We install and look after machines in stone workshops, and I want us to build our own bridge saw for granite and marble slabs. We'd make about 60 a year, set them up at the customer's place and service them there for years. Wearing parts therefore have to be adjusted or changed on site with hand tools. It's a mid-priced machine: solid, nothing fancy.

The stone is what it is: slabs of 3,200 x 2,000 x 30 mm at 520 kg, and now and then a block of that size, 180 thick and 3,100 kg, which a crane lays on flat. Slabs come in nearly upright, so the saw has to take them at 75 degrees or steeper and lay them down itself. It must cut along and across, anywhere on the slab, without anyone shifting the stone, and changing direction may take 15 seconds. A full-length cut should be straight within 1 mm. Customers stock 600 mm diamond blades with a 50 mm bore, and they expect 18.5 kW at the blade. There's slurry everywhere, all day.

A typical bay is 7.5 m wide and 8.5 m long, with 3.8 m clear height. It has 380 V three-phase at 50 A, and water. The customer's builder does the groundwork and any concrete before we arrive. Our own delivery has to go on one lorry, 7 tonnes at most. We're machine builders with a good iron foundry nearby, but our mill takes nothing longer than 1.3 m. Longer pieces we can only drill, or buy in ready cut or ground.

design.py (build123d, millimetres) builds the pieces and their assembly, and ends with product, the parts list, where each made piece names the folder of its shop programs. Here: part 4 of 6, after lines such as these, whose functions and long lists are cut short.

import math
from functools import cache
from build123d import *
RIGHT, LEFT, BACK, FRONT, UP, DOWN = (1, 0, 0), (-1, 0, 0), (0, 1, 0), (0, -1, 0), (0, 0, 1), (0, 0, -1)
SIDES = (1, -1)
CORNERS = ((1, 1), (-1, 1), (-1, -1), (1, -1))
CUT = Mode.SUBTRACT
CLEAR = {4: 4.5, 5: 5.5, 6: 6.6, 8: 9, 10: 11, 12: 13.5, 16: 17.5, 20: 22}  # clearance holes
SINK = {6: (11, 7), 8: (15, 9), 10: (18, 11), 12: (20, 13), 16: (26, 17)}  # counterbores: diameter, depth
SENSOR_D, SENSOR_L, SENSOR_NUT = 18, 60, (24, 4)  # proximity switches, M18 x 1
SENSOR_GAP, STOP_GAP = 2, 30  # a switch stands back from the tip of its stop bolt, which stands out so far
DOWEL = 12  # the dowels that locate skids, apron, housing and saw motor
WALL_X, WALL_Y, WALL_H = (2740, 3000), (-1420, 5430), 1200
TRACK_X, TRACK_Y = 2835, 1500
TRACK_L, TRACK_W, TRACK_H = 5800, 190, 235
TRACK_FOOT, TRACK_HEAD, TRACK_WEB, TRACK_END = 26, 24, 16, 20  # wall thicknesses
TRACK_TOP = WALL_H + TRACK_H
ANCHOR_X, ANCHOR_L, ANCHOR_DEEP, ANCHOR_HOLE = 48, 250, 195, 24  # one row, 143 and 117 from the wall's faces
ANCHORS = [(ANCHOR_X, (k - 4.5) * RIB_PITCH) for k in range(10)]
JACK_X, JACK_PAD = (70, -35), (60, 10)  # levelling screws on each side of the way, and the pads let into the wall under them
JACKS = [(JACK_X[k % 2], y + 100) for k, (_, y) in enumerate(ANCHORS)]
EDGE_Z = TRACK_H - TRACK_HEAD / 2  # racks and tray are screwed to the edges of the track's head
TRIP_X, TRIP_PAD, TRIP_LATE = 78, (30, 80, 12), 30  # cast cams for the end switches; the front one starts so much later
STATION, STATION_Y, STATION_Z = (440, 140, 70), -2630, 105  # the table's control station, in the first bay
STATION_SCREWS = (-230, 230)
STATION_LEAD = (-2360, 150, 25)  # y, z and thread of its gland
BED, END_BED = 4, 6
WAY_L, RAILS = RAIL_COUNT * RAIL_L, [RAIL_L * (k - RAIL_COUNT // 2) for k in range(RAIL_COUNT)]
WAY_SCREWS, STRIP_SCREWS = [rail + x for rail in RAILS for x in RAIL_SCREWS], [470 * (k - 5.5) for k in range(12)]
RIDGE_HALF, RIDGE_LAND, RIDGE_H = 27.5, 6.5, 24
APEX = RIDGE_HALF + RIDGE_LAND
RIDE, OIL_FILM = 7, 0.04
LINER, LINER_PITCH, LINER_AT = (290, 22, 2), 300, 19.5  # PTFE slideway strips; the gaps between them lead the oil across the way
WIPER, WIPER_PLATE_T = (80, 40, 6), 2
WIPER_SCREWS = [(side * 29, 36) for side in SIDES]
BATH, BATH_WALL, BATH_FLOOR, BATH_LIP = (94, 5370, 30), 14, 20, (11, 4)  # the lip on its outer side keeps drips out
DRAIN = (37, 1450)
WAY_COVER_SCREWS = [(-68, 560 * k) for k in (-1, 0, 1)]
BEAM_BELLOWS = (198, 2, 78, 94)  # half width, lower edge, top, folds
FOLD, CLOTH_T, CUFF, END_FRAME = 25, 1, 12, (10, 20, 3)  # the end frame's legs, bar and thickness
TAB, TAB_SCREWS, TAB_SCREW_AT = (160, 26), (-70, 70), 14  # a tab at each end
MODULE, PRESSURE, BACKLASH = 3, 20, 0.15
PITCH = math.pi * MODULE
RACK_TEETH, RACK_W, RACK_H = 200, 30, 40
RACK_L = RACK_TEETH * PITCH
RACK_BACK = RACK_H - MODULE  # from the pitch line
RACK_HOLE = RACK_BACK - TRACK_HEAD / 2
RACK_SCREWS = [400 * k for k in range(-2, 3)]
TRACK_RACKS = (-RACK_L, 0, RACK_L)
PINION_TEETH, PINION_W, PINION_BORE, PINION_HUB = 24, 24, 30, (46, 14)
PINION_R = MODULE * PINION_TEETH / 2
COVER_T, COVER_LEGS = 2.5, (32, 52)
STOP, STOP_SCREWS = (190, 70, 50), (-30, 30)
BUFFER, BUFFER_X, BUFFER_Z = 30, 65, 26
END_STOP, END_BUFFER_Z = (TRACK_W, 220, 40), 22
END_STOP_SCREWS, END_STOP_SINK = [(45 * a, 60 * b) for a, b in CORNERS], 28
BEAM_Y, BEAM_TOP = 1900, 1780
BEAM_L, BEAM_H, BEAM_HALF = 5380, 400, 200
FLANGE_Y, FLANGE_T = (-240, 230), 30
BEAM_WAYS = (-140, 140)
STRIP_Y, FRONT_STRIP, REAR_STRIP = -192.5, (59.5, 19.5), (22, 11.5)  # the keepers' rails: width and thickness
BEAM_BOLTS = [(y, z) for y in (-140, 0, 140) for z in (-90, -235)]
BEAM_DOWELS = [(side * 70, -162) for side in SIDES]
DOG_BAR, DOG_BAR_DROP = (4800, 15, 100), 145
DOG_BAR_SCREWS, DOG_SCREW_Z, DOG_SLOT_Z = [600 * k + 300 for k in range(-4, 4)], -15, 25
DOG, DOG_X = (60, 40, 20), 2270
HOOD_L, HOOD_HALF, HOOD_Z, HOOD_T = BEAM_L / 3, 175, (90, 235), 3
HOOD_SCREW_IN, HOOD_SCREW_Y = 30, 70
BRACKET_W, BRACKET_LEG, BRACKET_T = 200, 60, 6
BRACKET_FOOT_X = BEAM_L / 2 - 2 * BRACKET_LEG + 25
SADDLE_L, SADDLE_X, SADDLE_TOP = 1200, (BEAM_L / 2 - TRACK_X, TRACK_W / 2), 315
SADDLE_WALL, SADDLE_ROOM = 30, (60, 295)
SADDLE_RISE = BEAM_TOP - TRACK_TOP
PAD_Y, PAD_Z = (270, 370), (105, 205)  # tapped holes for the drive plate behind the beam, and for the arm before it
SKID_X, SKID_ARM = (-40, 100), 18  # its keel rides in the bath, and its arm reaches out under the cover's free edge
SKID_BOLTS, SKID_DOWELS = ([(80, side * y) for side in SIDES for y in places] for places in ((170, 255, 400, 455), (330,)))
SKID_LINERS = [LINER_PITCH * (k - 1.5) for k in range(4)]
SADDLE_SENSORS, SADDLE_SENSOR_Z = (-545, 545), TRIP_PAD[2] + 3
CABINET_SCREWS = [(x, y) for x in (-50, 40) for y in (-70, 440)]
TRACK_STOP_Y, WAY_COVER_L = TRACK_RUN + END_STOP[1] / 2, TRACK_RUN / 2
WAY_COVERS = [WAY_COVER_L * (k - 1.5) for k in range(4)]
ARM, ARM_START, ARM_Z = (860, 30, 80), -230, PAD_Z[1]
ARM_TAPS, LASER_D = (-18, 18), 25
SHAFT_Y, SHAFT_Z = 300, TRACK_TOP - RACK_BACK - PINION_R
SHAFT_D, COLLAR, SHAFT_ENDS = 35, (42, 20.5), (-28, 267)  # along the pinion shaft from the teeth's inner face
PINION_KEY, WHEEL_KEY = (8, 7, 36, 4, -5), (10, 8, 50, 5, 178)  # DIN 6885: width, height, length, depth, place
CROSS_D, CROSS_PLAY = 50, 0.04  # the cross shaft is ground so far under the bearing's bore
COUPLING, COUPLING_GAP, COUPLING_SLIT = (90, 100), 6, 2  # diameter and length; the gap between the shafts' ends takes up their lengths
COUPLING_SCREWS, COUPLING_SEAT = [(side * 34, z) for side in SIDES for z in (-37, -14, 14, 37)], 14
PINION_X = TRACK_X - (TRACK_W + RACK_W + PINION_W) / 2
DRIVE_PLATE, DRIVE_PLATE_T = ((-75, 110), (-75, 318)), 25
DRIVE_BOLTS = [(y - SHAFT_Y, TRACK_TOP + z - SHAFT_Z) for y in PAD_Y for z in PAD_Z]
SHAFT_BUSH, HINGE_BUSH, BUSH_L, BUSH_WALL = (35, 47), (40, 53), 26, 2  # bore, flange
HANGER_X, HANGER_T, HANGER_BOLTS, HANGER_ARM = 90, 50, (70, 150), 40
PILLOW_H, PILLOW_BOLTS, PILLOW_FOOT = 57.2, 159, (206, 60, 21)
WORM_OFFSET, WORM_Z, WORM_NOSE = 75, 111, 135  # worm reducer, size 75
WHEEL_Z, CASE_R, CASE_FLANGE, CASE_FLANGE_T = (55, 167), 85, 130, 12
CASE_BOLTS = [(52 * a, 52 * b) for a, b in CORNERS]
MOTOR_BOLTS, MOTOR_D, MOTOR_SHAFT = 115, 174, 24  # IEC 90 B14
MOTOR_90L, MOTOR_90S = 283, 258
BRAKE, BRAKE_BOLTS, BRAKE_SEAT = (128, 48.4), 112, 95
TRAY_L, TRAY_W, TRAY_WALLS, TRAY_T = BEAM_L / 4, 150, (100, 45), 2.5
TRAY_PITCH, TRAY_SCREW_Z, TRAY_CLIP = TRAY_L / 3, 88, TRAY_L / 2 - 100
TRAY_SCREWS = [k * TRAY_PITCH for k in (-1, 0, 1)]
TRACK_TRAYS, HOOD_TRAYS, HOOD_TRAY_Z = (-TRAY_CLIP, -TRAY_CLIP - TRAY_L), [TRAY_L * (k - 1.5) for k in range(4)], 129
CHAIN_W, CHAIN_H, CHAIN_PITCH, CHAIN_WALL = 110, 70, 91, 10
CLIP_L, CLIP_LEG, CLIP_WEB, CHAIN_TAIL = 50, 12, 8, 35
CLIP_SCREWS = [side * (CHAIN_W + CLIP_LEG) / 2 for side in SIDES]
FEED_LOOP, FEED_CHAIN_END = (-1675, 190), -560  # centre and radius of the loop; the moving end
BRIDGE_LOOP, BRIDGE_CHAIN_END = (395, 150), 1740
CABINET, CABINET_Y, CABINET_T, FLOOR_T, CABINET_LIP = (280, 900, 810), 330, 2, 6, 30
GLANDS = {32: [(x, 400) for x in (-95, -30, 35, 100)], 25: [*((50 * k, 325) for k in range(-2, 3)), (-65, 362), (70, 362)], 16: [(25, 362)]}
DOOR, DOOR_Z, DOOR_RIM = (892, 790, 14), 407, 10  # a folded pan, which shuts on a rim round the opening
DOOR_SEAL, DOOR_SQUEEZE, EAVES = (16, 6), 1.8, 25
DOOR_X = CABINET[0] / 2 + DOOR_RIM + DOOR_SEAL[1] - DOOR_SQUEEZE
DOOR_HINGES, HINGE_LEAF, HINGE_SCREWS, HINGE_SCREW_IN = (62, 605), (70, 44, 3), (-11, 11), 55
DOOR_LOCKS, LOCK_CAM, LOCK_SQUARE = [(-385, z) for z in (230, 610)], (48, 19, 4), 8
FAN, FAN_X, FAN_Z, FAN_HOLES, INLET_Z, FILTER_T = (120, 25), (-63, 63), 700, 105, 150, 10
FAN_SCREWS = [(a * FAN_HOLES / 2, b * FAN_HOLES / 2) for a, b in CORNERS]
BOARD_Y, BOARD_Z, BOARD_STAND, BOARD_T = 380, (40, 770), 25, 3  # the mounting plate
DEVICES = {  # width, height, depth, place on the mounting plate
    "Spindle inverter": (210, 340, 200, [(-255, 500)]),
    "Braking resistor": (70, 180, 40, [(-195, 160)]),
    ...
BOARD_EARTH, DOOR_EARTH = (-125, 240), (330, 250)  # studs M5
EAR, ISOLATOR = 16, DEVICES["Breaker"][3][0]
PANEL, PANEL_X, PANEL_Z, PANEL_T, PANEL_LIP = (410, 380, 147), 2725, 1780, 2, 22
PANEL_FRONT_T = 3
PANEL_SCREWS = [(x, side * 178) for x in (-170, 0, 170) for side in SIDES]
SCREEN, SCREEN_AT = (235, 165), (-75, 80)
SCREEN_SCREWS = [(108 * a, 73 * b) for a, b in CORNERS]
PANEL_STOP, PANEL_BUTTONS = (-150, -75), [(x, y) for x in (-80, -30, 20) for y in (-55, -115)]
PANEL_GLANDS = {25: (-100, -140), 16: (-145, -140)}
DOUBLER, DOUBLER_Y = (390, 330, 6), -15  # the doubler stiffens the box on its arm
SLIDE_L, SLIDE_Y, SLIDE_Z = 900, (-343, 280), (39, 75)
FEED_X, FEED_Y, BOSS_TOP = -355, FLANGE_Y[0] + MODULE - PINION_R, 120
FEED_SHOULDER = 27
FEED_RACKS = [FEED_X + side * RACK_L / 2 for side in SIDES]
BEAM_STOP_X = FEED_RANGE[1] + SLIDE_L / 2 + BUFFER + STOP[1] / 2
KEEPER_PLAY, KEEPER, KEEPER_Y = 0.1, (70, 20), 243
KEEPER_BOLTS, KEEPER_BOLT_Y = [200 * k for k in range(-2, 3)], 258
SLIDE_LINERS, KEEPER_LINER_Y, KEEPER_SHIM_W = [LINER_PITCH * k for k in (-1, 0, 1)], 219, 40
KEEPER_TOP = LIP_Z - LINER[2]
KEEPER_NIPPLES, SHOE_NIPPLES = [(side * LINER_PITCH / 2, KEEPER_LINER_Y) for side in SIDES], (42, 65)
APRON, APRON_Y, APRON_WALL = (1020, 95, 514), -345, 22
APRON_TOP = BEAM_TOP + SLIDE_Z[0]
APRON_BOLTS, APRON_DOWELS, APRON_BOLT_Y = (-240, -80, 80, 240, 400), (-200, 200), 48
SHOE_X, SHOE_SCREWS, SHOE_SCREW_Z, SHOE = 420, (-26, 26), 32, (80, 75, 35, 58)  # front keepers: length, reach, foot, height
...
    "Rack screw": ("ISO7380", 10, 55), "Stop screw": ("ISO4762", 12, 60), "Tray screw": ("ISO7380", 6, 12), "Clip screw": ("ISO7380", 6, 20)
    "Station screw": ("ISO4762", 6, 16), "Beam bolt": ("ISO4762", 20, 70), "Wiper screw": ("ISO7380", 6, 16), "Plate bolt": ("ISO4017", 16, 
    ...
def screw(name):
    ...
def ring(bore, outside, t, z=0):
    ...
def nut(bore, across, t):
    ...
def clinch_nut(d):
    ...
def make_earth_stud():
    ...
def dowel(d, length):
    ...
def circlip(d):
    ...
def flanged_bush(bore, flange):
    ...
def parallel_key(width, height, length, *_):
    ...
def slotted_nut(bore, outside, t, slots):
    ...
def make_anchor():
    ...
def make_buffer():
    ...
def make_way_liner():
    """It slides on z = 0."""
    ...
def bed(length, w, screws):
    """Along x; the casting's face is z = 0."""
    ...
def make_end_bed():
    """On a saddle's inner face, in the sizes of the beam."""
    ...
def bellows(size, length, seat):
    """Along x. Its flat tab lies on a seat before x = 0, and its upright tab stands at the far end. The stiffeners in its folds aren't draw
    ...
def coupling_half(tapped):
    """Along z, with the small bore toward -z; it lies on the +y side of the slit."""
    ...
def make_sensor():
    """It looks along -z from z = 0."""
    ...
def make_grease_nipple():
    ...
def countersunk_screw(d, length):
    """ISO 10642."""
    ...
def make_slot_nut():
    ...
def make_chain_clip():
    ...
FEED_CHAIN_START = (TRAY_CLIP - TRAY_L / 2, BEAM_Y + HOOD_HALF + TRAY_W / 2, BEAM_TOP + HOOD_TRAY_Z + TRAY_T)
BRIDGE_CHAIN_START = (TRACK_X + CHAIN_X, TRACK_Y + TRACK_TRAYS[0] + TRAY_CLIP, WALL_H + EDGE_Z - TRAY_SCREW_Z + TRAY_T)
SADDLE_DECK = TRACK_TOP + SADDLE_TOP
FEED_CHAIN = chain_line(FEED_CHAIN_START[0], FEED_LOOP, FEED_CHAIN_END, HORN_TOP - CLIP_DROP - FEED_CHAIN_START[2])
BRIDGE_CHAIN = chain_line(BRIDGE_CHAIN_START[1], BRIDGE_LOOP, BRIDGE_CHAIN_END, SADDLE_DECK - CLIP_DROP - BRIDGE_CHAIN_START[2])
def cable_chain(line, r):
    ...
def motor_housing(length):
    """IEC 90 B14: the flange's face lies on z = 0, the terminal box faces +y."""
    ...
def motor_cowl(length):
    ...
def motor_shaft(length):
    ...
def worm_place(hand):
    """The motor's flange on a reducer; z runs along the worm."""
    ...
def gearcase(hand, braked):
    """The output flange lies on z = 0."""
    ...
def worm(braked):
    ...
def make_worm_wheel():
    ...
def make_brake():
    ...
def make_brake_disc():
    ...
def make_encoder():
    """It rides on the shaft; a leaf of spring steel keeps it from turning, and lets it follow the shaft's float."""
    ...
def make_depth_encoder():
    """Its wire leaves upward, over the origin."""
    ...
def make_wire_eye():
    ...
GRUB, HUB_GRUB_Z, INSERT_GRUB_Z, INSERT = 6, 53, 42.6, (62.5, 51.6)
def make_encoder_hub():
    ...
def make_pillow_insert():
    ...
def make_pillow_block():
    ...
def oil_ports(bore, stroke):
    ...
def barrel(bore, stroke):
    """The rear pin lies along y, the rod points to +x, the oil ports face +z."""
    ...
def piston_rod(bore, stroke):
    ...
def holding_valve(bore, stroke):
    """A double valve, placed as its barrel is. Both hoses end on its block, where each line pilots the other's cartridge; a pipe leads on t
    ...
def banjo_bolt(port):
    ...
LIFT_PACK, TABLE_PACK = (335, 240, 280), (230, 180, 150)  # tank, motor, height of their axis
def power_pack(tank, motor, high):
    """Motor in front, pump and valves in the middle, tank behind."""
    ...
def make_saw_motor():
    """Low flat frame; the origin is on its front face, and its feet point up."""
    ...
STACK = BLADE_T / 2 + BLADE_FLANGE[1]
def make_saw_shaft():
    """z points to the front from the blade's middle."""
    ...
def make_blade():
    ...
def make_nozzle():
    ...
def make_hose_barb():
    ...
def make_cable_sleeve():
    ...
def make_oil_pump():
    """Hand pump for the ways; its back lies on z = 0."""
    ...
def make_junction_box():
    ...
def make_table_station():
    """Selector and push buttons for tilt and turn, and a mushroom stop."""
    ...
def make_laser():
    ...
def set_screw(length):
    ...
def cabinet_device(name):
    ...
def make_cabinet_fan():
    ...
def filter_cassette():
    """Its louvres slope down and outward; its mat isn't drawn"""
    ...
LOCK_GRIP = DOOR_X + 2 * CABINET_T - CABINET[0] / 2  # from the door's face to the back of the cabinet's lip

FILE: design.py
def make_door_lock():
    """The door's face is z = 0."""
    with BuildPart() as lock:
        turned([(0, -LOCK_GRIP), (8, -LOCK_GRIP), (8, -14), (11, -14), (11, 0), (14, 0), (13, 5), (0, 5)])
        turned(rectangle((3, 8), (-5, 5)), CUT)  # for the key
        block(span(3), span(13), (-5, 3))
        block(span(LOCK_SQUARE), span(LOCK_SQUARE), (0.5 - LOCK_GRIP - LOCK_CAM[2], -LOCK_GRIP))
        holes([(0, 0, -LOCK_GRIP - LOCK_CAM[2])], UP, 6, 13)
    return lock.part


def make_lock_cam():
    reach, w, t = LOCK_CAM
    with BuildPart() as cam:
        prism(Plane.XY, rectangle((-reach, w / 2), span(w), 6), t)
        block(span(LOCK_SQUARE + 0.1), span(LOCK_SQUARE + 0.1), (0, t), CUT)
    return cam.part


def make_door_hinge():
    """Round the corner between the door's face (x = 0) and the back wall (y = 0). It is drawn shut, as one piece"""
    reach, h, t = HINGE_LEAF
    with BuildPart() as hinge:
        block((0, t), (-reach, t), span(h))
        block((-reach, t), (0, t), span(h))
        rounds([(t + 2, t + 2, -h / 2)], UP, 12, h)
        holes([(0, -HINGE_SCREW_IN, z) for z in HINGE_SCREWS], RIGHT, CLEAR[5], t)
        holes([(-HINGE_SCREW_IN, 0, z) for z in HINGE_SCREWS], BACK, CLEAR[5], t)
    return hinge.part


def make_door_seal():
    """On the door's inner face; the rim presses into it."""
    w, t = DOOR_SEAL
    with BuildPart() as seal:
        for grow, mode in ((CABINET_T + w, Mode.ADD), (CABINET_T - w, CUT)):
            prism(Plane.XY.offset(-t), rectangle(span(OPENING_Y + grow), span(OPENING_Z + grow, DOOR_Z)), t, mode)
    return seal.part


def panel_device(profile):
    """For a hole of 22.3, held by a ring nut; the panel's face is z = 0."""
    turned([(0, -50), (10, -50), (10, -14), (11, -14), (11, 0), *profile, (0, profile[-1][1])])


@cache
def make_push_button():
    with BuildPart() as button:
        panel_device([(14.5, 0), (14.5, 11), (11, 11), (11, 13)])
    return button.part


def make_emergency_stop():
    with BuildPart() as button:
        panel_device([(14.5, 0), (14.5, 20), (20, 20), (20, 39, 8)])
    return button.part


def make_isolator_handle():
    reach = DOOR_X + CABINET[0] / 2 - BOARD_STAND - DEVICES["Breaker"][2]
    with BuildPart() as handle:
        panel_device([(32, 0), (32, 14, 3)])
        block(span(14), span(60), (14, 36), r=4)
        block(span(6), span(6), (0.5 - reach, -50))
    return handle.part


def make_touch_panel():
    w, h = SCREEN
    with BuildPart() as screen:
        prism(Plane.XY, rectangle(span(w), span(h), 5), 6)
        block(span(w - 50), span(h - 50), (5, 6), CUT)
        block(span(w - 39), span(h - 39), (-40, 0))
        holes([(x, y, 0) for x, y in SCREEN_SCREWS], UP, CLEAR[5], 6)
    return screen.part


GLAND_SIZES = {32: (36, 21, 33), 25: (30, 17, 33), 16: (19, 8, 24)}  # flats, thickest cable, height


@cache
def gland(d):
    across, bore, high = GLAND_SIZES[d]
    with BuildPart() as part:
        hexagon(across, 0, 8)
        turned([(0, -9), (d / 2, -9), (d / 2, 12), (across / 2, 12), (across / 2, high, across / 6), (0, high)])
        holes([(0, 0, -9)], UP, bore, high + 9)
    return part.part


@cache
def make_roller_stud():
    """Its shoulder lies on z = 0, about the roller's axis."""
    (low, high), (d, length), (collar, long, offset) = ROLLER_TREAD, ROLLER_STUD, ROLLER_COLLAR
    with BuildPart() as stud:
        turned([(0, low - 2), (23.5, low - 2), (23.5, low - 0.1), (20, low - 0.1), (20, high + 0.1), (23.5, high + 0.1), (23.5, 0), (d / 2, 0), (d / 2, length), (0, length)])
        rounds([(offset, 0, 0)], UP, collar - 0.05, long)
        hexagon(14, length - 10, 10, CUT)
    return stud.part


@cache
def make_roller():
    with BuildPart() as roller:
        turned(rectangle((20.05, ROLLER_D / 2), ROLLER_TREAD, 1))
    return roller.part


@cache
def make_bearing_cup():
    _, outside, _, _, wide = BEARING
    with BuildPart() as cup:
        turned([(66.3, 0), (outside / 2, 0, 2), (outside / 2, wide), (73.8, wide)])
    return cup.part


@cache
def make_bearing_cone():
    """With its rollers; the cup's back lies on z = 0."""
    bore, _, total, wide, _ = BEARING
    with BuildPart() as cone:
        turned([(bore / 2, total - wide), (55, total - wide), (55, 4), (67.4, 4), (73.45, 25), (62, 27), (62, total), (bore / 2, total, 2.5)])
    return cone.part


if __name__ == "__main__":
    def half_turn(side):
        return Rot(0, 0, 90 - 90 * side)

    def sideways(side):
        return side, 0, 0

    # Tracks
    tracks = [Pos(side * TRACK_X, TRACK_Y, WALL_H) * half_turn(side) for side in SIDES]
    anchors = [track * Pos(x, y, TRACK_FOOT) for track in tracks for x, y in ANCHORS]
    beam = Pos(0, BEAM_Y, BEAM_TOP)
    racks = [track * at((-(TRACK_W + RACK_W) / 2, y, TRACK_H - RACK_BACK), DOWN, BACK) for track in tracks for y in TRACK_RACKS]
    racks += [beam * at((x, FLANGE_Y[0] + MODULE, RACK_W / 2), FRONT) for x in FEED_RACKS]
    rack_beds = [rack * at((0, side * (RACK_W / 2 + BED), -RACK_HOLE), (0, -side, 0)) for side, line in zip(SIDES, (racks[:-2], racks[-2:])) for rack in line]
    ways = [*(track * Pos(0, 0, TRACK_H - BATH[2]) * Rot(0, 0, 90) for track in tracks), *(beam * Pos(0, y, 0) for y in BEAM_WAYS)]
    front_seat, rear_seat = beam * at((0, REBATE[0], FRONT_STRIP[0] / 2 - BEAM_H), FRONT), beam * at((0, KEEPER_LINER_Y, -FLANGE_T), DOWN)
    covers = [track * Pos(-TRACK_W / 2 - RACK_W, y, TRACK_H) for track in tracks for y in TRACK_RACKS]
    rack_screws = [cover * at((-COVER_T, y, EDGE_Z - TRACK_H), LEFT) for cover in covers for y in RACK_SCREWS]
    rack_screws += [rack * at((x, RACK_W / 2, -RACK_HOLE), BACK) for rack in racks[-2:] for x in RACK_SCREWS]
    way_covers = [track * Pos(0, y, TRACK_H) for track in tracks for y in WAY_COVERS]
    end_stops = [track * half_turn(side) * Pos(0, TRACK_STOP_Y, TRACK_H) for track in tracks for side in SIDES]
    stops = [beam * Rot(0, 0, -90 * side) * Pos(0, BEAM_STOP_X, 0) for side in SIDES]
    buffers = [p * at((side * TRIP_X, -END_STOP[1] / 2, END_BUFFER_Z), FRONT) for p, side in zip(end_stops, 2 * SIDES)]
    buffers += [p * at((side * BUFFER_X, -STOP[1] / 2, BUFFER_Z), FRONT) for p in stops for side in SIDES]
    trays = [tracks[0] * Pos(TRACK_W / 2, y, EDGE_Z - TRAY_SCREW_Z) * Rot(0, 0, -90) for y in TRACK_TRAYS] + [beam * Pos(x, HOOD_HALF, HOOD_TRAY_Z) for x in HOOD_TRAYS]
    station = tracks[0] * at((-TRACK_WEB / 2, STATION_Y, STATION_Z), LEFT, BACK)

    # Bridge
    saddles = [Pos(side * TRACK_X, BEAM_Y, TRACK_TOP) * half_turn(side) for side in SIDES]
    skids = [saddle * Pos(0, 0, -BATH[2]) for saddle in saddles]
    wipers = [skid * at((0, side * SADDLE_L / 2, 0), (0, side, 0), (-side, 0, 0)) for skid in skids for side in SIDES]
    wipers += [beam * at((side * SLIDE_L / 2, y, 0), sideways(side), (0, side, 0)) for side in SIDES for y in BEAM_WAYS]
    vees = [(skids[0] * Rot(0, 0, 90), SKID_LINERS), *((beam * Pos(0, y, 0), SLIDE_LINERS) for y in BEAM_WAYS)]
    liners = [skids[1] * Pos(0, y, RIDGE_H + OIL_FILM) * Rot(0, 0, 90) for y in SKID_LINERS]
    liners += [way * Pos(x, side * LINER_AT, APEX - LINER_AT) * Rot(-45 * side, 0, 0) * Pos(0, 0, OIL_FILM) for way, middles in vees for x in middles for side in SIDES]
    liners += [beam * at((x, KEEPER_LINER_Y, KEEPER_TOP + LINER[2]), DOWN) for x in SLIDE_LINERS]
    beam_run = (BEAM_L - SLIDE_L - BRACKET_T) / 2 - BRACKET_LEG
    beam_folds = [beam * half_turn(side) * Pos(SLIDE_L / 2, 0, 0) for side in SIDES]
    tab_screws = [p * Pos(-TAB_SCREW_AT, y, SLIDE_Z[1] + END_FRAME[2]) for p in beam_folds for y in TAB_SCREWS]
    tab_screws += [p * at((beam_run - END_FRAME[2], y, BEAM_BELLOWS[2] + TAB_SCREW_AT), LEFT) for p in beam_folds for y in TAB_SCREWS]
    shaft_y, plate_face = BEAM_Y + SHAFT_Y, BEAM_L / 2 - DRIVE_PLATE_T
    cross = Pos(0, shaft_y, SHAFT_Z) * Rot(math.degrees(((shaft_y - TRACK_Y) % PITCH - PITCH / 2) / PINION_R), 0, 0)  # a tooth in a gap
    shafts = [cross * at((side * PINION_X, 0, 0), sideways(-side), UP) for side in SIDES]
    shafts += [beam * Pos(FEED_X, FEED_Y, FEED_SHOULDER) * Rot(0, 0, 90 + 180 / PINION_TEETH)]
    couplings = [cross * at((side * (CROSS_HALF + COUPLING_GAP / 2), 0, 0), sideways(-side), (0, 0, side)) for side in SIDES]
    cases = [at((plate_face, shaft_y, SHAFT_Z), LEFT, FRONT), beam * Pos(FEED_X, FEED_Y, BOSS_TOP)]
    motors = [case * worm_place(hand) for case, hand in zip(cases, SIDES)]
    brake = motors[0] * Pos(0, 0, WORM_NOSE + BRAKE_SEAT)
    encoder = at((-plate_face, shaft_y, SHAFT_Z), RIGHT)
    pillow = at((HANGER_X, shaft_y - PILLOW_H, SHAFT_Z), BACK, UP)
    insert = cross * at((HANGER_X - 19, 0, 0), RIGHT)
    dog_bar = beam * DOG_BAR_PLACE
    dogs = [dog_bar * at((side * DOG_X, -DOG_BAR[1], DOG_SLOT_Z), FRONT) for side in SIDES]
    arm_z = TRACK_TOP + ARM_Z
    panel = at((PANEL_X, ARM_END, PANEL_Z), FRONT)
    panel_face = panel * Pos(0, 0, PANEL[2] + PANEL_FRONT_T)
    cabinet = Pos(TRACK_X, BEAM_Y + CABINET_Y, SADDLE_DECK)
    board = cabinet * at((CABINET_T - CABINET[0] / 2, 0, 0), RIGHT)
    sills = [cabinet * at((CABINET[0] / 2, 0, z), way) for z, way in ((FLOOR_T, UP), (CABINET[2] - CABINET_T, DOWN))]
    door = cabinet * at((DOOR_X, 0, 0), RIGHT)
    door_hinges = [cabinet * Pos(DOOR_X + CABINET_T, CABINET[1] / 2, z) for z in DOOR_HINGES]
    hinge_screws = [p * at((x, y, z), way) for x, y, way in ((-HINGE_SCREW_IN, 0, BACK), (0, -HINGE_SCREW_IN, RIGHT)) for p in door_hinges for z in HINGE_SCREWS]
    locks = [door * Pos(y, z, CABINET_T) for y, z in DOOR_LOCKS]
    fans = [cabinet * at((x, CABINET[1] / 2 - CABINET_T, FAN_Z), FRONT) for x in FAN_X]
    filters, outlets = ([cabinet * at((x, CABINET[1] / 2, z), BACK, LEFT) for x in FAN_X] for z in (INLET_Z, FAN_Z))
    earths = [(board * Pos(*BOARD_EARTH, BOARD_STAND - BOARD_T), BOARD_T), (door * at((*DOOR_EARTH, CABINET_T), DOWN), CABINET_T)]

    def devices(name):
        return [board * Pos(y, z, BOARD_STAND) for y, z in DEVICES[name][3]]

    clips = [Pos(BRIDGE_CHAIN_START) * Rot(0, 0, 90), Pos(BRIDGE_CHAIN_START[0], BRIDGE_CHAIN_END, SADDLE_DECK - CHAIN_H - CLIP_WEB) * Rot(0, 0, 90),
             Pos(FEED_CHAIN_START), Pos(FEED_CHAIN_END, FEED_CHAIN_START[1], HORN_TOP - CHAIN_H - CLIP_WEB)]
    clip_screws = [clip * (at((0, y, CHAIN_H + CLIP_WEB + BRACKET_T), UP) if k % 2 else at((0, y, -TRAY_T), DOWN)) for k, clip in enumerate(clips) for y in CLIP_SCREWS]

    # Carriage and head
    apron = Pos(0, BEAM_Y + APRON_Y, APRON_TOP)
    shoes = [apron * Pos(side * SHOE_X, APRON[1], SHOE_Z) for side in SIDES]
    shoe_ends = [(shoe, side) for side in SIDES for shoe in shoes]
    housing = Pos(0, LIFT_Y, HOUSING_Z[0])
    gauge = housing * Pos(0, DEPTH_WIRE_Y, HOUSING_H)
    guides = [housing * at((x, y, z), way) for z, way in ((HOUSING_H, DOWN), (0, UP)) for x, y in COLUMNS]
    pump = at((PUMP_X, BEAM_Y + APRON_Y, PUMP_Z), FRONT)
    junction = Pos(JUNCTION_X, BEAM_Y + JUNCTION_Y, BEAM_TOP + SLIDE_Z[1])
    lift_pins = [at((CYLINDER_X, LIFT_Y, z), BACK) for z in (POST_PIN_Z, HOOK_PIN_Z)]
    lifts = [at((CYLINDER_X, LIFT_Y + side * CYLINDER_Y, HOOK_PIN_Z), RIGHT, DOWN) for side in SIDES]
    lift_out = HOOK_PIN_Z - POST_PIN_Z - CYLINDERS[50][1] - LIFT_CYLINDER[1]
    cradle, tie = Pos(0, LIFT_Y, CRADLE_Z[0]), Pos(0, LIFT_Y, TIE_Z[0])
    cradle_t, tie_t = CRADLE_Z[1] - CRADLE_Z[0], TIE_Z[1] - TIE_Z[0]
    lift_stops = [cradle * Pos(*CRADLE_STOP, cradle_t), tie * at((*TIE_STOP, 0), DOWN)]
    jack_plates = [cradle * at((side * PLATE_HALF, SAW_FEET_Y[1], 0), sideways(side), (0, side, 0)) for side in SIDES]
    wire_eye = tie * at((0, DEPTH_WIRE_Y, 0), DOWN)
    pack = Pos(PACK_X, LIFT_Y + PACK_Y, TIE_Z[1])
    spindle = at((0, BLADE_Y, BLADE_Z), FRONT)
    guard = at((0, SAW_MOTOR_Y - GUARD_T, BLADE_Z), FRONT)
    manifold = guard * Pos(MANIFOLD_X, MANIFOLD_Z, 0)
    nozzles = [manifold * at((-MANIFOLD[0] / 2, 0, z), LEFT, DOWN) * Rot(0, 0, -25 * side) for z, side in zip(MANIFOLD_PORTS, SIDES)]
    pipe_clamps = [Pos(PIPE_X, PIPE_Y, z) for z in PIPE_CLAMPS]

    # Table
    feet = [Pos(0, y, 0) * half_turn(side) * Pos(BASE_INSIDE, 0, 0) for side in SIDES for y in FOOT_Y]
    hinges = [at((side * BASE_X, HINGE_Y, HINGE_Z), RIGHT) for side in SIDES]
    foot_pins, eye_pins = ([at((side * TILT_X, *pin), RIGHT) for side in SIDES] for pin in (TILT_FOOT, TILT_EYE))
    tilt_line = Vector(0, TILT_EYE[0] - TILT_FOOT[0], TILT_EYE[1] - TILT_FOOT[1])
    tilt_way, tilt_out = tuple(tilt_line.normalized()), tilt_line.length - CYLINDERS[100][1] - TILT_CYLINDER[1]
    tilts = [at((side * TILT_X, *TILT_FOOT), (0, tilt_way[2], -tilt_way[1]), tilt_way) for side in SIDES]
    crank_x, crank_y = CRANK
    turn_z, turn_out = (FRAME_TOP + PLATE_UNDER) / 2, TURN_PIN_X - crank_x - CYLINDERS[50][1] - TURN_CYLINDER[1]
    turner = at((TURN_PIN_X, crank_y, turn_z), BACK, LEFT)
    stud, crank_pin = Pos(TURN_PIN_X, crank_y, FRAME_TOP), Pos(*CRANK, TOP_UNDER - CRANK_GRIP / 2)
    rollers = [Rot(0, 0, 90 * k) * at((ROLLER_LUG_R, 0, ROLLER_Z), RIGHT) for k in range(4)]
    strike = STRIKER[0] / 2 + STOP_GAP
    stop_lugs = [at((STRIKER_AT[0], STRIKER_AT[1] + strike, FRAME_TOP), BACK, LEFT), at((strike - STRIKER_AT[1], STRIKER_AT[0], FRAME_TOP), RIGHT)]
    bearings = [Pos(0, 0, CUP_SEATS[1]), at((0, 0, CUP_SEATS[0]), DOWN)]
    top = Pos(0, 0, TOP_Z)
    bay = (TOP_INNER_Y + SLAT_BOLT_Y) / 2
    slats = [top * Pos(x, 0, TOP_TUBE[1] / 2) for x in SLATS]
    down_bracket = at((BASE_INSIDE, DOWN_SENSOR_Y, BASE_TOP - 2 * BASE_WALL), DOWN, FRONT)
    holder = Pos(WALL_X[1] + TOP_TUBE[0] / 2, HOLDER_Y, HOLDER_Z) * Rot(0, 0, 90)
    pegs = [holder * Pos(x, 0, TOP_TUBE[1] / 2) for x in HOLDER_PEGS]
    shelf = Pos(WALL_X[1], SHELF_Y, SHELF_Z)
    table_pack = shelf * Pos(SHELF_PACK_X, 0, 0)

    sensors = [  # each with the height of its lock nut over its tip
        *((saddles[0] * Pos(TRIP_X, y, SADDLE_SENSOR_Z), SADDLE_ROOM[0] - SADDLE_SENSOR_Z) for y in SADDLE_SENSORS),
        *((apron * at((side * FEED_SENSOR_X, APRON[1] + FEED_SENSOR_OUT, FEED_SENSOR_Z - APRON_TOP), FRONT), FEED_SENSOR_OUT - SENSOR_NUT[1]) for side in SIDES),
        (cradle * at((*CRADLE_SENSOR, cradle_t + STOP_GAP - SENSOR_GAP), DOWN), STOP_GAP - SENSOR_GAP - SENSOR_NUT[1]),
        (tie * Pos(*TIE_SENSOR, SENSOR_GAP - STOP_GAP), STOP_GAP - SENSOR_GAP + tie_t),
        (down_bracket * Pos(0, 30, SENSOR_GAP - SEAT_H - 2 * BASE_WALL), SEAT_H + 2 * BASE_WALL - SENSOR_GAP - SENSOR_NUT[1]),
        *((p * Pos(0, STOP_SENSOR_Z, SENSOR_GAP - STOP_GAP), STOP_GAP - SENSOR_GAP + STOP_LUG[2]) for p in stop_lugs),
        *((holder * at((x, -PEG_SHANK / 2 - SENSOR_GAP, 0), FRONT), (TOP_TUBE[0] - PEG_SHANK) / 2 - SENSOR_GAP) for x in HOLDER_PEGS),
    ]

    def pin_clips(places, name):
        d, grip, _ = PINS[name]
        return [place * at((0, 0, side * (grip / 2 + 0.05)), (0, 0, side)) * circlip(d) for side in SIDES for place in places]

    def on_shoe_ends(start, t):
        return [shoe * at((side * (SHOE[0] / 2 + start + t / 2) - t / 2, 0, 0), RIGHT) for shoe, side in shoe_ends]

    def banjo_bolts(places, size):
        return [place * Pos(port) * banjo_bolt(CYLINDERS[size[0]][-1]) for place in places for port in oil_ports(*size)]

    def many(piece, places):
        return [place * piece for place in places]

    assembly = Compound(children=[
        Pos(TRACK_X, TRACK_Y, 0) * make_right_wall(),  # Right wall-1
        Pos(-TRACK_X, TRACK_Y, 0) * make_left_wall(),  # Left wall-1
        *[p * Pos(0, 0, ANCHOR_L - ANCHOR_DEEP - TRACK_FOOT) * make_anchor() for p in anchors],  # Anchor
        *[p * ring(21, 37, 3) for p in anchors],  # Anchor washer
        *[p * Pos(0, 0, 3) * nut(20, 30, 18) for p in anchors],  # Anchor nut
        *many(make_levelling_pad(), [p * Pos(x, y, -JACK_PAD[1]) for p in tracks for x, y in JACKS]),  # Levelling pad
        *many(make_track(), tracks),  # Track
        *[p * Pos(x, y, SCREWS["Levelling screw"][2]) * screw("Levelling screw") for p in tracks for x, y in JACKS],  # Levelling screw
        *many(bed(WAY_L, 2 * RIDGE_HALF, WAY_SCREWS), ways),  # Way bed
        *many(make_way_rail(), [way * Pos(x, 0, 0) for way in ways for x in RAILS]),  # Way rail
        *[way * Pos(x, 0, RIDGE_H - SINK[8][1]) * screw("Rail screw") for way in ways for x in WAY_SCREWS],  # Rail screw
        *[p * at((*DRAIN, TRACK_H - BATH[2] - BATH_FLOOR), DOWN) * screw("Drain plug") for p in tracks],  # Drain plug
        *many(make_way_cover(), way_covers),  # Way cover
        *[p * Pos(x, y, COVER_T) * screw("Way cover screw") for p in way_covers for x, y in WAY_COVER_SCREWS],  # Way cover screw
        *many(bed(RACK_L - 2, TRACK_HEAD, RACK_SCREWS), rack_beds),  # Rack bed
        *many(make_rack(), racks),  # Rack
        *many(make_rack_cover(), covers),  # Rack cover
        *many(screw("Rack screw"), rack_screws),  # Rack screw
        *many(make_stop_block(), stops),  # Stop block
        *[p * Pos(x, 0, STOP[2] - SINK[12][1]) * screw("Stop screw") for p in stops for x in STOP_SCREWS],  # Stop screw
        *many(make_end_stop(), end_stops),  # End stop
        *[p * Pos(x, y, END_STOP[2] - 0.5) * countersunk_screw(12, 60) for p in end_stops for x, y in END_STOP_SCREWS],  # End stop screw
        *many(make_buffer(), buffers),  # Buffer
        *many(bellows(BEAM_BELLOWS, beam_run, SLIDE_Z[1]), beam_folds),  # Beam bellows
        *many(screw("Bellows screw"), tab_screws),  # Bellows screw
        *many(make_cable_tray(), trays),  # Cable tray
        *[p * at((x, TRAY_T, TRAY_SCREW_Z), BACK) * screw("Tray screw") for p in trays for x in TRAY_SCREWS],  # Tray screw
        station * make_table_station(),  # Table station-1
        *[station * Pos(x, 0, 3) * screw("Station screw") for x in STATION_SCREWS],  # Station screw
        *[p * make_sensor() for p, _ in sensors],  # Sensor
        *[p * Pos(0, 0, z) * nut(SENSOR_D, *SENSOR_NUT) for p, z in sensors],  # Sensor nut

        beam * make_beam(),  # Beam-1
        front_seat * bed(WAY_L, FRONT_STRIP[0], STRIP_SCREWS),  # Front strip bed-1
        front_seat * Pos(0, 0, BED) * make_front_strip(),  # Front strip-1
        *[front_seat * Pos(x, 0, BED + FRONT_STRIP[1] - 0.5) * countersunk_screw(8, 40) for x in STRIP_SCREWS],  # Front strip screw
        rear_seat * bed(WAY_L, REAR_STRIP[0], STRIP_SCREWS),  # Rear strip bed-1
        rear_seat * Pos(0, 0, BED) * make_rear_strip(),  # Rear strip-1
        *[beam * Pos(x, KEEPER_LINER_Y, -BED) * screw("Rear strip screw") for x in STRIP_SCREWS],  # Rear strip screw
        *many(make_end_bed(), [p * at((SADDLE_X[0], 0, SADDLE_RISE), RIGHT) for p in saddles]),  # End bed
        *many(make_saddle(), saddles),  # Saddle
        *[p * at((SADDLE_X[0] + SADDLE_WALL, y, z + SADDLE_RISE), RIGHT) * screw("Beam bolt") for p in saddles for y, z in BEAM_BOLTS],  # Beam bolt
        *[p * at((SADDLE_X[0] + 25, y, z + SADDLE_RISE), LEFT) * dowel(16, 60) for p in saddles for y, z in BEAM_DOWELS],  # Beam dowel
        *many(make_skid(), skids),  # Skid
        *[p * Pos(x, y, SKID_TOP - SKID_ARM) * dowel(DOWEL, 40) for p in skids for x, y in SKID_DOWELS],  # Skid dowel
        *[p * Pos(x, y, SADDLE_ROOM[0]) * screw("Skid bolt") for p in saddles for x, y in SKID_BOLTS],  # Skid bolt
        *many(make_way_liner(), liners),  # Way liner
        *many(make_wiper(), wipers),  # Wiper
        *many(make_wiper_plate(), [p * Pos(0, 0, WIPER[2]) for p in wipers]),  # Wiper plate
        *[p * Pos(x, y, WIPER[2] + WIPER_PLATE_T) * screw("Wiper screw") for p in wipers for x, y in WIPER_SCREWS],  # Wiper screw

        *many(make_drive_plate(), [at((x, shaft_y, SHAFT_Z), RIGHT) for x in (plate_face, -BEAM_L / 2)]),  # Drive plate
        *[at((side * plate_face, shaft_y + y, SHAFT_Z + z), sideways(-side)) * screw("Plate bolt") for side in SIDES for y, z in DRIVE_BOLTS],  # Plate bolt
        *[at((side * BEAM_L / 2, shaft_y, SHAFT_Z), sideways(side)) * flanged_bush(*SHAFT_BUSH) for side in SIDES],  # Shaft bush
        beam * at((FEED_X, FEED_Y, BUSH_SEAT), DOWN) * flanged_bush(*SHAFT_BUSH),  # Shaft bush-3
        *many(make_pinion_shaft(), shafts),  # Pinion shaft
        *many(make_pinion(), [p * Pos(0, 0, -PINION_W) for p in shafts]),  # Pinion
        *[p * key_place(PINION_KEY, PINION_BORE) * parallel_key(*PINION_KEY) for p in shafts],  # Pinion key
        *[p * at((0, 0, -PINION_W - 0.05), DOWN) * circlip(PINION_BORE) for p in shafts],  # Pinion circlip
        *[p * key_place(WHEEL_KEY, SHAFT_D) * parallel_key(*WHEEL_KEY) for p in shafts[::2]],  # Wheel key
        shafts[2] * Pos(0, 0, FEED_CLIP + 0.05) * circlip(SHAFT_D),  # Wheel circlip-1
        cross * make_cross_shaft(),  # Cross shaft-1
        *many(coupling_half(True), [p * Rot(0, 0, 180) for p in couplings]),  # Coupling body
        *many(coupling_half(False), couplings),  # Coupling cap
        *[p * at((x, COUPLING_SEAT, z), BACK) * screw("Coupling screw") for p in couplings for x, z in COUPLING_SCREWS],  # Coupling screw
        cases[0] * gearcase(1, True),  # Bridge gearcase-1
        shafts[0] * Pos(0, 0, PINION_X - plate_face) * make_worm_wheel(),  # Bridge worm wheel-1
        motors[0] * worm(True),  # Bridge worm-1
        motors[0] * motor_housing(MOTOR_90S),  # Bridge motor-1
        motors[0] * motor_cowl(MOTOR_90S),  # Bridge motor cowl-1
        motors[0] * motor_shaft(MOTOR_90S),  # Bridge motor shaft-1
        *[p * Pos(x, y, CASE_FLANGE_T) * screw("Case bolt") for p in cases for x, y in CASE_BOLTS],  # Case bolt
        *[p * Pos(x, y, 12) * screw("Motor bolt") for p in motors for x, y in ring_of(MOTOR_BOLTS, 4, 45)],  # Motor bolt
        brake * make_brake(),  # Brake-1
        brake * make_brake_disc(),  # Brake disc-1
        *[brake * Pos(x, y, BRAKE[1]) * screw("Brake screw") for x, y in ring_of(BRAKE_BOLTS, 3, 90)],  # Brake screw
        encoder * make_encoder(),  # Encoder-1
        encoder * make_encoder_hub(),  # Encoder hub-1
        *[encoder * Pos(x, y, 3) * screw("Encoder screw") for x, y in CASE_BOLTS[::2]],  # Encoder screw
        at((HANGER_X, shaft_y, SHAFT_Z), RIGHT) * make_shaft_hanger(),  # Shaft hanger-1
        *[at((HANGER_X, BEAM_Y + y, BEAM_TOP - BEAM_H - HANGER_ARM), DOWN) * screw("Hanger bolt") for y in HANGER_BOLTS],  # Hanger bolt
        pillow * make_pillow_block(),  # Pillow block-1
        insert * make_pillow_insert(),  # Pillow insert-1
        encoder * at((SHAFT_D / 2 - 0.02 + GRUB, 0, HUB_GRUB_Z), RIGHT) * set_screw(GRUB),  # Grub screw-1
        insert * at(((CROSS_D - CROSS_PLAY) / 2 + GRUB, 0, INSERT_GRUB_Z), RIGHT) * set_screw(GRUB),  # Grub screw-2
        *[pillow * Pos(side * PILLOW_BOLTS / 2, 0, PILLOW_FOOT[2]) * ring(17, 30, 3) for side in SIDES],  # Pillow washer
        *[pillow * Pos(side * PILLOW_BOLTS / 2, 0, PILLOW_FOOT[2] + 3) * screw("Pillow bolt") for side in SIDES],  # Pillow bolt
        *many(make_hood_bracket(), [beam * half_turn(side) * Pos(BEAM_L / 2, 0, 0) for side in SIDES]),  # Hood bracket
        *[beam * Pos(a * BRACKET_FOOT_X, b * HOOD_SCREW_Y, BRACKET_T) * screw("Bracket screw") for a, b in CORNERS],  # Bracket screw
        *many(make_hood(), [beam * Pos(k * HOOD_L, 0, 0) for k in (-1, 0, 1)]),  # Hood
        *[p * at((x, -HOOD_T, TRAY_SCREW_Z), FRONT) * clinch_nut(6) for p in trays[2:] for x in TRAY_SCREWS],  # Hood nut
        *[beam * Pos(a * (BEAM_L / 2 - HOOD_SCREW_IN), b * HOOD_SCREW_Y, HOOD_Z[1]) * screw("Hood screw") for a, b in CORNERS],  # Hood screw
        dog_bar * make_dog_bar(),  # Dog bar-1
        *[dog_bar * at((x, -DOG_BAR[1], DOG_SCREW_Z), FRONT) * screw("Bar screw") for x in DOG_BAR_SCREWS],  # Bar screw
        *many(make_dog(), dogs),  # Dog
        *[p * Pos(0, 0, -DOG_LIP) * make_slot_nut() for p in dogs],  # Slot nut
        *[p * Pos(0, 0, DOG[2] - SINK[8][1]) * screw("Dog screw") for p in dogs],  # Dog screw
        *many(make_arm(), [Pos(side * (BEAM_L - ARM[1]) / 2, ARM_END, arm_z) * Rot(0, 0, 90) for side in SIDES]),  # Arm
        *[at((side * (BEAM_L / 2 - ARM[1]), BEAM_Y - y, arm_z), sideways(-side)) * screw("Arm bolt") for side in SIDES for y in PAD_Y],  # Arm bolt
        at((-BEAM_L / 2, BLADE_Y, arm_z), LEFT) * make_laser(),  # Laser-1
        Pos((ARM[1] - BEAM_L) / 2, BLADE_Y, arm_z + LASER_D / 2 - 0.05 + 25) * set_screw(25),  # Laser screw-1
        panel * make_panel_box(),  # Panel box-1
        *[panel * at((x, y, PANEL[2] - PANEL_T), DOWN) * clinch_nut(5) for x, y in PANEL_SCREWS],  # Clinch nut
        panel * Pos(0, 0, PANEL_T) * make_panel_doubler(),  # Panel doubler-1
        *[panel * Pos(x, y, PANEL_T + DOUBLER[2]) * screw("Panel bolt") for x, y in PANEL_BOLTS],  # Panel bolt
        panel * Pos(0, 0, PANEL[2]) * make_panel_front(),  # Panel front-1
        *[panel_face * Pos(x, y, 0) * screw("Panel screw") for x, y in PANEL_SCREWS],  # Panel screw
        panel_face * Pos(SCREEN_AT) * make_touch_panel(),  # Touch panel-1
        *[panel_face * Pos(SCREEN_AT) * at((x, y, -PANEL_FRONT_T), DOWN) * clinch_nut(5) for x, y in SCREEN_SCREWS],  # Clinch nut
        *[panel_face * Pos(SCREEN_AT) * Pos(x, y, 6) * screw("Panel screw") for x, y in SCREEN_SCREWS],  # Panel screw
        panel_face * Pos(PANEL_STOP) * make_emergency_stop(),  # Emergency stop-1
        *[panel_face * Pos(x, y, 0) * make_push_button() for x, y in PANEL_BUTTONS],  # Push button
        *[panel_face * at((x, y, -PANEL_FRONT_T), DOWN) * slotted_nut(22, 30, 4, 6) for x, y in (PANEL_STOP, *PANEL_BUTTONS)],  # Ring nut
        cabinet * make_cabinet_floor(),  # Cabinet floor-1
        cabinet * make_cabinet_shell(),  # Cabinet shell-1
        cabinet * Pos(0, 0, CABINET[2] - CABINET_T) * make_cabinet_roof(),  # Cabinet roof-1
        *many(make_cabinet_sill(), sills),  # Cabinet sill
        board * make_mounting_plate(),  # Mounting plate-1
        *[saddles[0] * Pos(x, y, SADDLE_TOP + FLOOR_T) * screw("Cabinet bolt") for x, y in CABINET_SCREWS],  # Cabinet bolt
        *many(cabinet_device("Spindle inverter"), devices("Spindle inverter")),  # Spindle inverter
        *many(cabinet_device("Braking resistor"), devices("Braking resistor")),  # Braking resistor
        *many(cabinet_device("Axis inverter"), devices("Axis inverter")),  # Axis inverter
        *many(cabinet_device("Power supply"), devices("Power supply")),  # Power supply
        *many(cabinet_device("Controller"), devices("Controller")),  # Controller
        *many(cabinet_device("Safety relay"), devices("Safety relay")),  # Safety relay
        *many(cabinet_device("Mat relay"), devices("Mat relay")),  # Mat relay
        *many(cabinet_device("Contactor"), devices("Contactor")),  # Contactor
        *many(cabinet_device("Lift starter"), devices("Lift starter")),  # Lift starter
        *many(cabinet_device("Table starter"), devices("Table starter")),  # Table starter
        *many(cabinet_device("Breaker"), devices("Breaker")),  # Breaker
        *many(cabinet_device("Branch breaker"), devices("Branch breaker")),  # Branch breaker
        *many(cabinet_device("Terminal row"), devices("Terminal row")),  # Terminal row
        *[board * Pos(y, z, BOARD_STAND + 3) * screw("Device screw") for name in DEVICES for y, z in device_screws(name)],  # Device screw
        *many(make_cabinet_fan(), fans),  # Cabinet fan
        *many(filter_cassette(), outlets),  # Outlet filter
        *[p * Pos(x, y, FILTER_T) * screw("Fan screw") for p in outlets for x, y in FAN_SCREWS],  # Fan screw
        *[p * Pos(x, y, FAN[1]) * nut(4, 7, 3.2) for p in fans for x, y in FAN_SCREWS],  # Fan nut
        *many(filter_cassette(), filters),  # Inlet filter
        *[p * Pos(x, y, FILTER_T) * screw("Filter screw") for p in filters for x, y in FAN_SCREWS],  # Filter screw
        *[p * at((x, y, -CABINET_T), DOWN) * nut(4, 7, 3.2) for p in filters for x, y in FAN_SCREWS],  # Fan nut
        *[p * make_earth_stud() for p, _ in earths],  # Earth stud
        *[p * Pos(0, 0, t) * nut(5, 8, 4.7) for p, t in earths],  # Earth nut
        *[cabinet * at((x, y, 0), DOWN) * gland(32) for x, y in GLANDS[32]],  # Large gland
        *[cabinet * at((x, y, 0), DOWN) * gland(25) for x, y in GLANDS[25]],  # Small gland
        tracks[0] * at((-TRACK_WEB / 2, *STATION_LEAD[:2]), LEFT) * gland(STATION_LEAD[2]),  # Small gland-8
        panel * at((*PANEL_GLANDS[25], 0), DOWN) * gland(25),  # Small gland-9
        *[p * at((x, y, 0), DOWN) * gland(16) for p, (x, y) in ((cabinet, GLANDS[16][0]), (panel, PANEL_GLANDS[16]))],  # Stop lead gland
        *[p * at((0, 0, -CABINET_T), DOWN) * clinch_nut(5) for p in hinge_screws],  # Clinch nut
        *[board * at((y, z, BOARD_STAND - BOARD_T), DOWN) * clinch_nut(5) for name in DEVICES for y, z in device_screws(name)],  # Clinch nut
        door * make_cabinet_door(),  # Cabinet door-1
        door * make_door_seal(),  # Door seal-1
        *many(make_door_hinge(), door_hinges),  # Door hinge
        *[p * Pos(0, 0, HINGE_LEAF[2]) * screw("Door screw") for p in hinge_screws],  # Door screw
        *many(make_door_lock(), locks),  # Door lock
        *many(make_lock_cam(), [p * Pos(0, 0, -LOCK_GRIP - LOCK_CAM[2]) for p in locks]),  # Lock cam
        *[p * at((0, 0, -LOCK_GRIP - LOCK_CAM[2]), DOWN) * screw("Cam screw") for p in locks],  # Cam screw
        door * Pos(*ISOLATOR, CABINET_T) * make_isolator_handle(),  # Isolator handle-1
        *[door * at((y, z, 0), DOWN) * slotted_nut(22, 30, 4, 6) for y, z in (ISOLATOR, *DOOR_LOCKS)],  # Ring nut
        clips[0] * cable_chain(*BRIDGE_CHAIN),  # Bridge chain-1
        clips[2] * cable_chain(*FEED_CHAIN),  # Feed chain-1
        *many(make_chain_clip(), clips),  # Chain clip
        *many(screw("Clip screw"), clip_screws),  # Clip screw

        beam * make_slide(),  # Slide-1
        beam * Pos(0, KEEPER_BOLT_Y, KEEPER_TOP) * make_keeper_shim(),  # Keeper shim-1
        beam * Pos(0, KEEPER_Y, KEEPER_TOP) * make_rear_keeper(),  # Rear keeper-1
        *[beam * at((x, KEEPER_BOLT_Y, KEEPER_TOP - KEEPER[1]), DOWN) * screw("Keeper bolt") for x in KEEPER_BOLTS],  # Keeper bolt
        *[beam * at((x, y, KEEPER_TOP - KEEPER[1]), DOWN) * make_grease_nipple() for x, y in KEEPER_NIPPLES],  # Grease nipple
        cases[1] * gearcase(-1, False),  # Feed gearcase-1
        shafts[2] * Pos(0, 0, BOSS_TOP - FEED_SHOULDER) * make_worm_wheel(),  # Feed worm wheel-1
        motors[1] * worm(False),  # Feed worm-1
        motors[1] * motor_housing(MOTOR_90L),  # Feed motor-1
        motors[1] * motor_cowl(MOTOR_90L),  # Feed motor cowl-1
        motors[1] * motor_shaft(MOTOR_90L),  # Feed motor shaft-1
        apron * make_apron(),  # Apron-1
        *[apron * Pos(x, APRON_BOLT_Y, SLIDE_Z[1] - SLIDE_Z[0] - SINK[16][1]) * screw("Apron bolt") for x in APRON_BOLTS],  # Apron bolt
        *[beam * at((x, APRON_Y + APRON_BOLT_Y, SLIDE_Z[1]), DOWN) * dowel(DOWEL, 60) for x in APRON_DOWELS],  # Apron dowel
        *many(make_front_keeper(), shoes),  # Front keeper
        *[p * at((0, -SCREWS["Keeper jack screw"][2], SHOE_SCREW_Z), FRONT) * screw("Keeper jack screw") for p in shoes],  # Keeper jack screw
        *many(make_keeper_wiper(), on_shoe_ends(0, WIPER[2])),  # Keeper wiper
        *many(make_keeper_wiper_plate(), on_shoe_ends(WIPER[2], WIPER_PLATE_T)),  # Keeper wiper plate
        *[p * at((side * (SHOE[0] / 2 + WIPER[2] + WIPER_PLATE_T), y, z), sideways(side)) * screw("Wiper screw") for p, side in shoe_ends for y, z in SHOE_WIPER_SCREWS],  # Wiper screw
        *[apron * at((side * SHOE_X + x, 0, SHOE_Z + SHOE_SCREW_Z), FRONT) * screw("Front keeper bolt") for side in SIDES for x in SHOE_SCREWS],  # Front keeper bolt
        *[p * at((0, y, -SHOE[2]), DOWN) * make_grease_nipple() for p in shoes for y in SHOE_NIPPLES],  # Grease nipple
        pump * make_oil_pump(),  # Oil pump-1
        *[pump * Pos(x, 25, 5) * screw("Pump screw") for x in PUMP_SCREWS],  # Pump screw
        junction * make_junction_bracket(),  # Junction bracket-1
        *[beam * Pos(x, JUNCTION_BOLT_Y, SLIDE_Z[1] + BRACKET_T) * screw("Junction bolt") for x in JUNCTION_BOLTS],  # Junction bolt
        Pos(JUNCTION_X, BEAM_Y + JUNCTION_Y, JUNCTION_Z) * make_junction_box(),  # Junction box-1
        *[at((JUNCTION_X + x, BEAM_Y + JUNCTION_Y + BRACKET_T, JUNCTION_Z), BACK) * screw("Junction screw") for x in JUNCTION_SCREWS],  # Junction screw
        housing * make_column_housing(),  # Column housing-1
        *[at((x, BEAM_Y + APRON_Y + APRON_WALL, z), BACK) * screw("Housing bolt") for x, z in HOUSING_BOLTS],  # Housing bolt
        *[at((x, BEAM_Y + APRON_Y - 20, z), BACK) * dowel(DOWEL, 40) for x, z in HOUSING_DOWELS],  # Housing dowel
        *[housing * p * make_grease_nipple() for p in guide_nipples()],  # Grease nipple
        gauge * make_depth_encoder(),  # Depth encoder-1
        *[gauge * Pos(x, 0, 4) * screw("Encoder screw") for x, _ in DEPTH_SCREWS],  # Encoder screw
        *many(make_column_bush(), [p * Pos(0, 0, GUIDE_SEAL) for p in guides]),  # Column bush
        *many(ring(COLUMN_D, GUIDE_BUSH[0] + 0.2, GUIDE_SEAL), guides),  # Column seal
        at((0, LIFT_Y, HOUSING_Z[1]), FRONT) * make_lift_post(),  # Lift post-1
        *[Pos(x, LIFT_Y, HOUSING_Z[1] + POST_FOOT) * screw("Post bolt") for x in POST_BOLTS],  # Post bolt
        Pos(sum(HORN_X) / 2, CHAIN_ARM_END - CHAIN_ARM_L / 2, HORN_TOP - CHAIN_ARM_W / 2) * Rot(0, 0, 90) * make_chain_arm(),  # Chain arm-1
        Pos(FEED_CHAIN_END, FEED_CHAIN_START[1], HORN_TOP) * make_chain_plate(),  # Chain plate-1
        *many(make_lift_pin(), lift_pins),  # Lift pin
        *pin_clips(lift_pins, "Lift pin"),  # Small circlip
        *many(barrel(*LIFT_CYLINDER), lifts),  # Lift barrel
        *[p * Pos(lift_out, 0, 0) * piston_rod(*LIFT_CYLINDER) for p in lifts],  # Lift rod
        *many(holding_valve(*LIFT_CYLINDER), lifts),  # Check valve
        *banjo_bolts(lifts, LIFT_CYLINDER),  # Small banjo bolt

        *many(make_column(), [cradle * Pos(x, y, cradle_t - COLUMN_SEAT) for x, y in COLUMNS]),  # Column
        cradle * make_cradle(),  # Cradle-1
        tie * make_tie_plate(),  # Tie plate-1
        wire_eye * make_wire_eye(),  # Wire eye-1
        *[p * screw("Column bolt") for p in (*(cradle * at((x, y, 0), DOWN) for x, y in COLUMNS), *(tie * Pos(x, y, tie_t) for x, y in COLUMNS))],  # Column bolt
        *[p * at((0, 0, STOP_GAP - SCREWS["Lift stop"][2]), DOWN) * screw("Lift stop") for p in lift_stops],  # Lift stop
        *many(nut(20, 30, 18), lift_stops),  # Stop nut
        cradle * Pos(*CRADLE_LEAD[:2], cradle_t) * make_cable_sleeve(),  # Cable sleeve-1
        at((0, LIFT_Y, TIE_Z[1]), FRONT) * make_lift_hook(),  # Lift hook-1
        *[tie * at((x, 0, 0), DOWN) * screw("Hook bolt") for x in HOOK_BOLTS],  # Hook bolt
        pack * power_pack(*LIFT_PACK),  # Lift power pack-1
        *[pack * Pos(x, y, 8) * screw("Pack bolt") for x, y in PACK_BOLTS],  # Pack bolt
        Pos(0, SAW_MOTOR_Y, BLADE_Z) * make_saw_motor(),  # Saw motor-1
        spindle * make_saw_shaft(),  # Saw shaft-1
        *[cradle * Pos(x, y, cradle_t) * screw("Saw motor bolt") for x, y in SAW_MOTOR_BOLTS],  # Saw motor bolt
        cradle * Pos(0, SAW_FEET_Y[0], -15) * dowel(DOWEL, 40),  # Motor dowel-1
        *many(make_jack_plate(), jack_plates),  # Jack plate
        *[p * Pos(x, cradle_t / 2, JACK_PLATE[2]) * screw("Jack plate screw") for p in jack_plates for x in JACK_PLATE_SCREWS],  # Jack plate screw
        *[p * Pos(0, -JACK_DROP, SAW_FOOT_HALF - PLATE_HALF + SCREWS["Motor jack screw"][2]) * screw("Motor jack screw") for p in jack_plates],  # Motor jack screw
        *[p * Pos(0, -JACK_DROP, JACK_PLATE[2]) * nut(10, 16, 8.4) for p in jack_plates],  # Jack nut
        *many(make_blade_flange(), [spindle * at((0, 0, side * BLADE_T / 2), (0, 0, side)) for side in (-1, 1)]),  # Blade flange
        spindle * make_blade(),  # Blade-1
        spindle * Pos(0, 0, STACK) * nut(*SPINDLE_NUT),  # Blade nut-1
        guard * Pos(0, 0, -GUARD_T) * make_guard_back(),  # Guard back-1
        *[guard * Pos(x, y, 0) * screw("Guard bolt") for x, y in GUARD_BOLTS],  # Guard bolt
        *many(make_guard_post(), [guard * Pos(x, y, 0) for x, y in GUARD_POSTS]),  # Guard post
        guard * make_guard_shell(),  # Guard shell-1
        *[guard * at((x, y, z), way) * screw("Guard screw") for z, way in ((-GUARD_T, DOWN), (GUARD_DEEP, UP)) for x, y in GUARD_POSTS],  # Guard screw
        guard * make_splash_flap(),  # Splash flap-1
        *[guard * Pos(x, y, FLAP_T) * ring(6.4, 12, 1.6) for x, y in FLAP_SCREWS],  # Flap washer
        *[guard * Pos(x, y, FLAP_T + 1.6) * screw("Flap screw") for x, y in FLAP_SCREWS],  # Flap screw
        manifold * make_manifold(),  # Manifold-1
        *[manifold * at((x, y, -GUARD_T), DOWN) * screw("Manifold screw") for x, y in MANIFOLD_SCREWS],  # Manifold screw
        manifold * at((0, 0, 0), DOWN) * make_hose_barb(),  # Hose barb-1
        *many(make_nozzle(), nozzles),  # Nozzle
        Pos(0, SHROUD_Y[0], CRADLE_Z[0]) * make_front_cover(),  # Front cover-1
        *[at((side * SHROUD_HALF, y, z), sideways(side)) * screw("Cover screw") for side in SIDES for y, z in SHROUD_SCREWS],  # Cover screw
        at((0, SHROUD_Y[0], NAME_PLATE_Z), FRONT) * make_name_plate(),  # Name plate-1
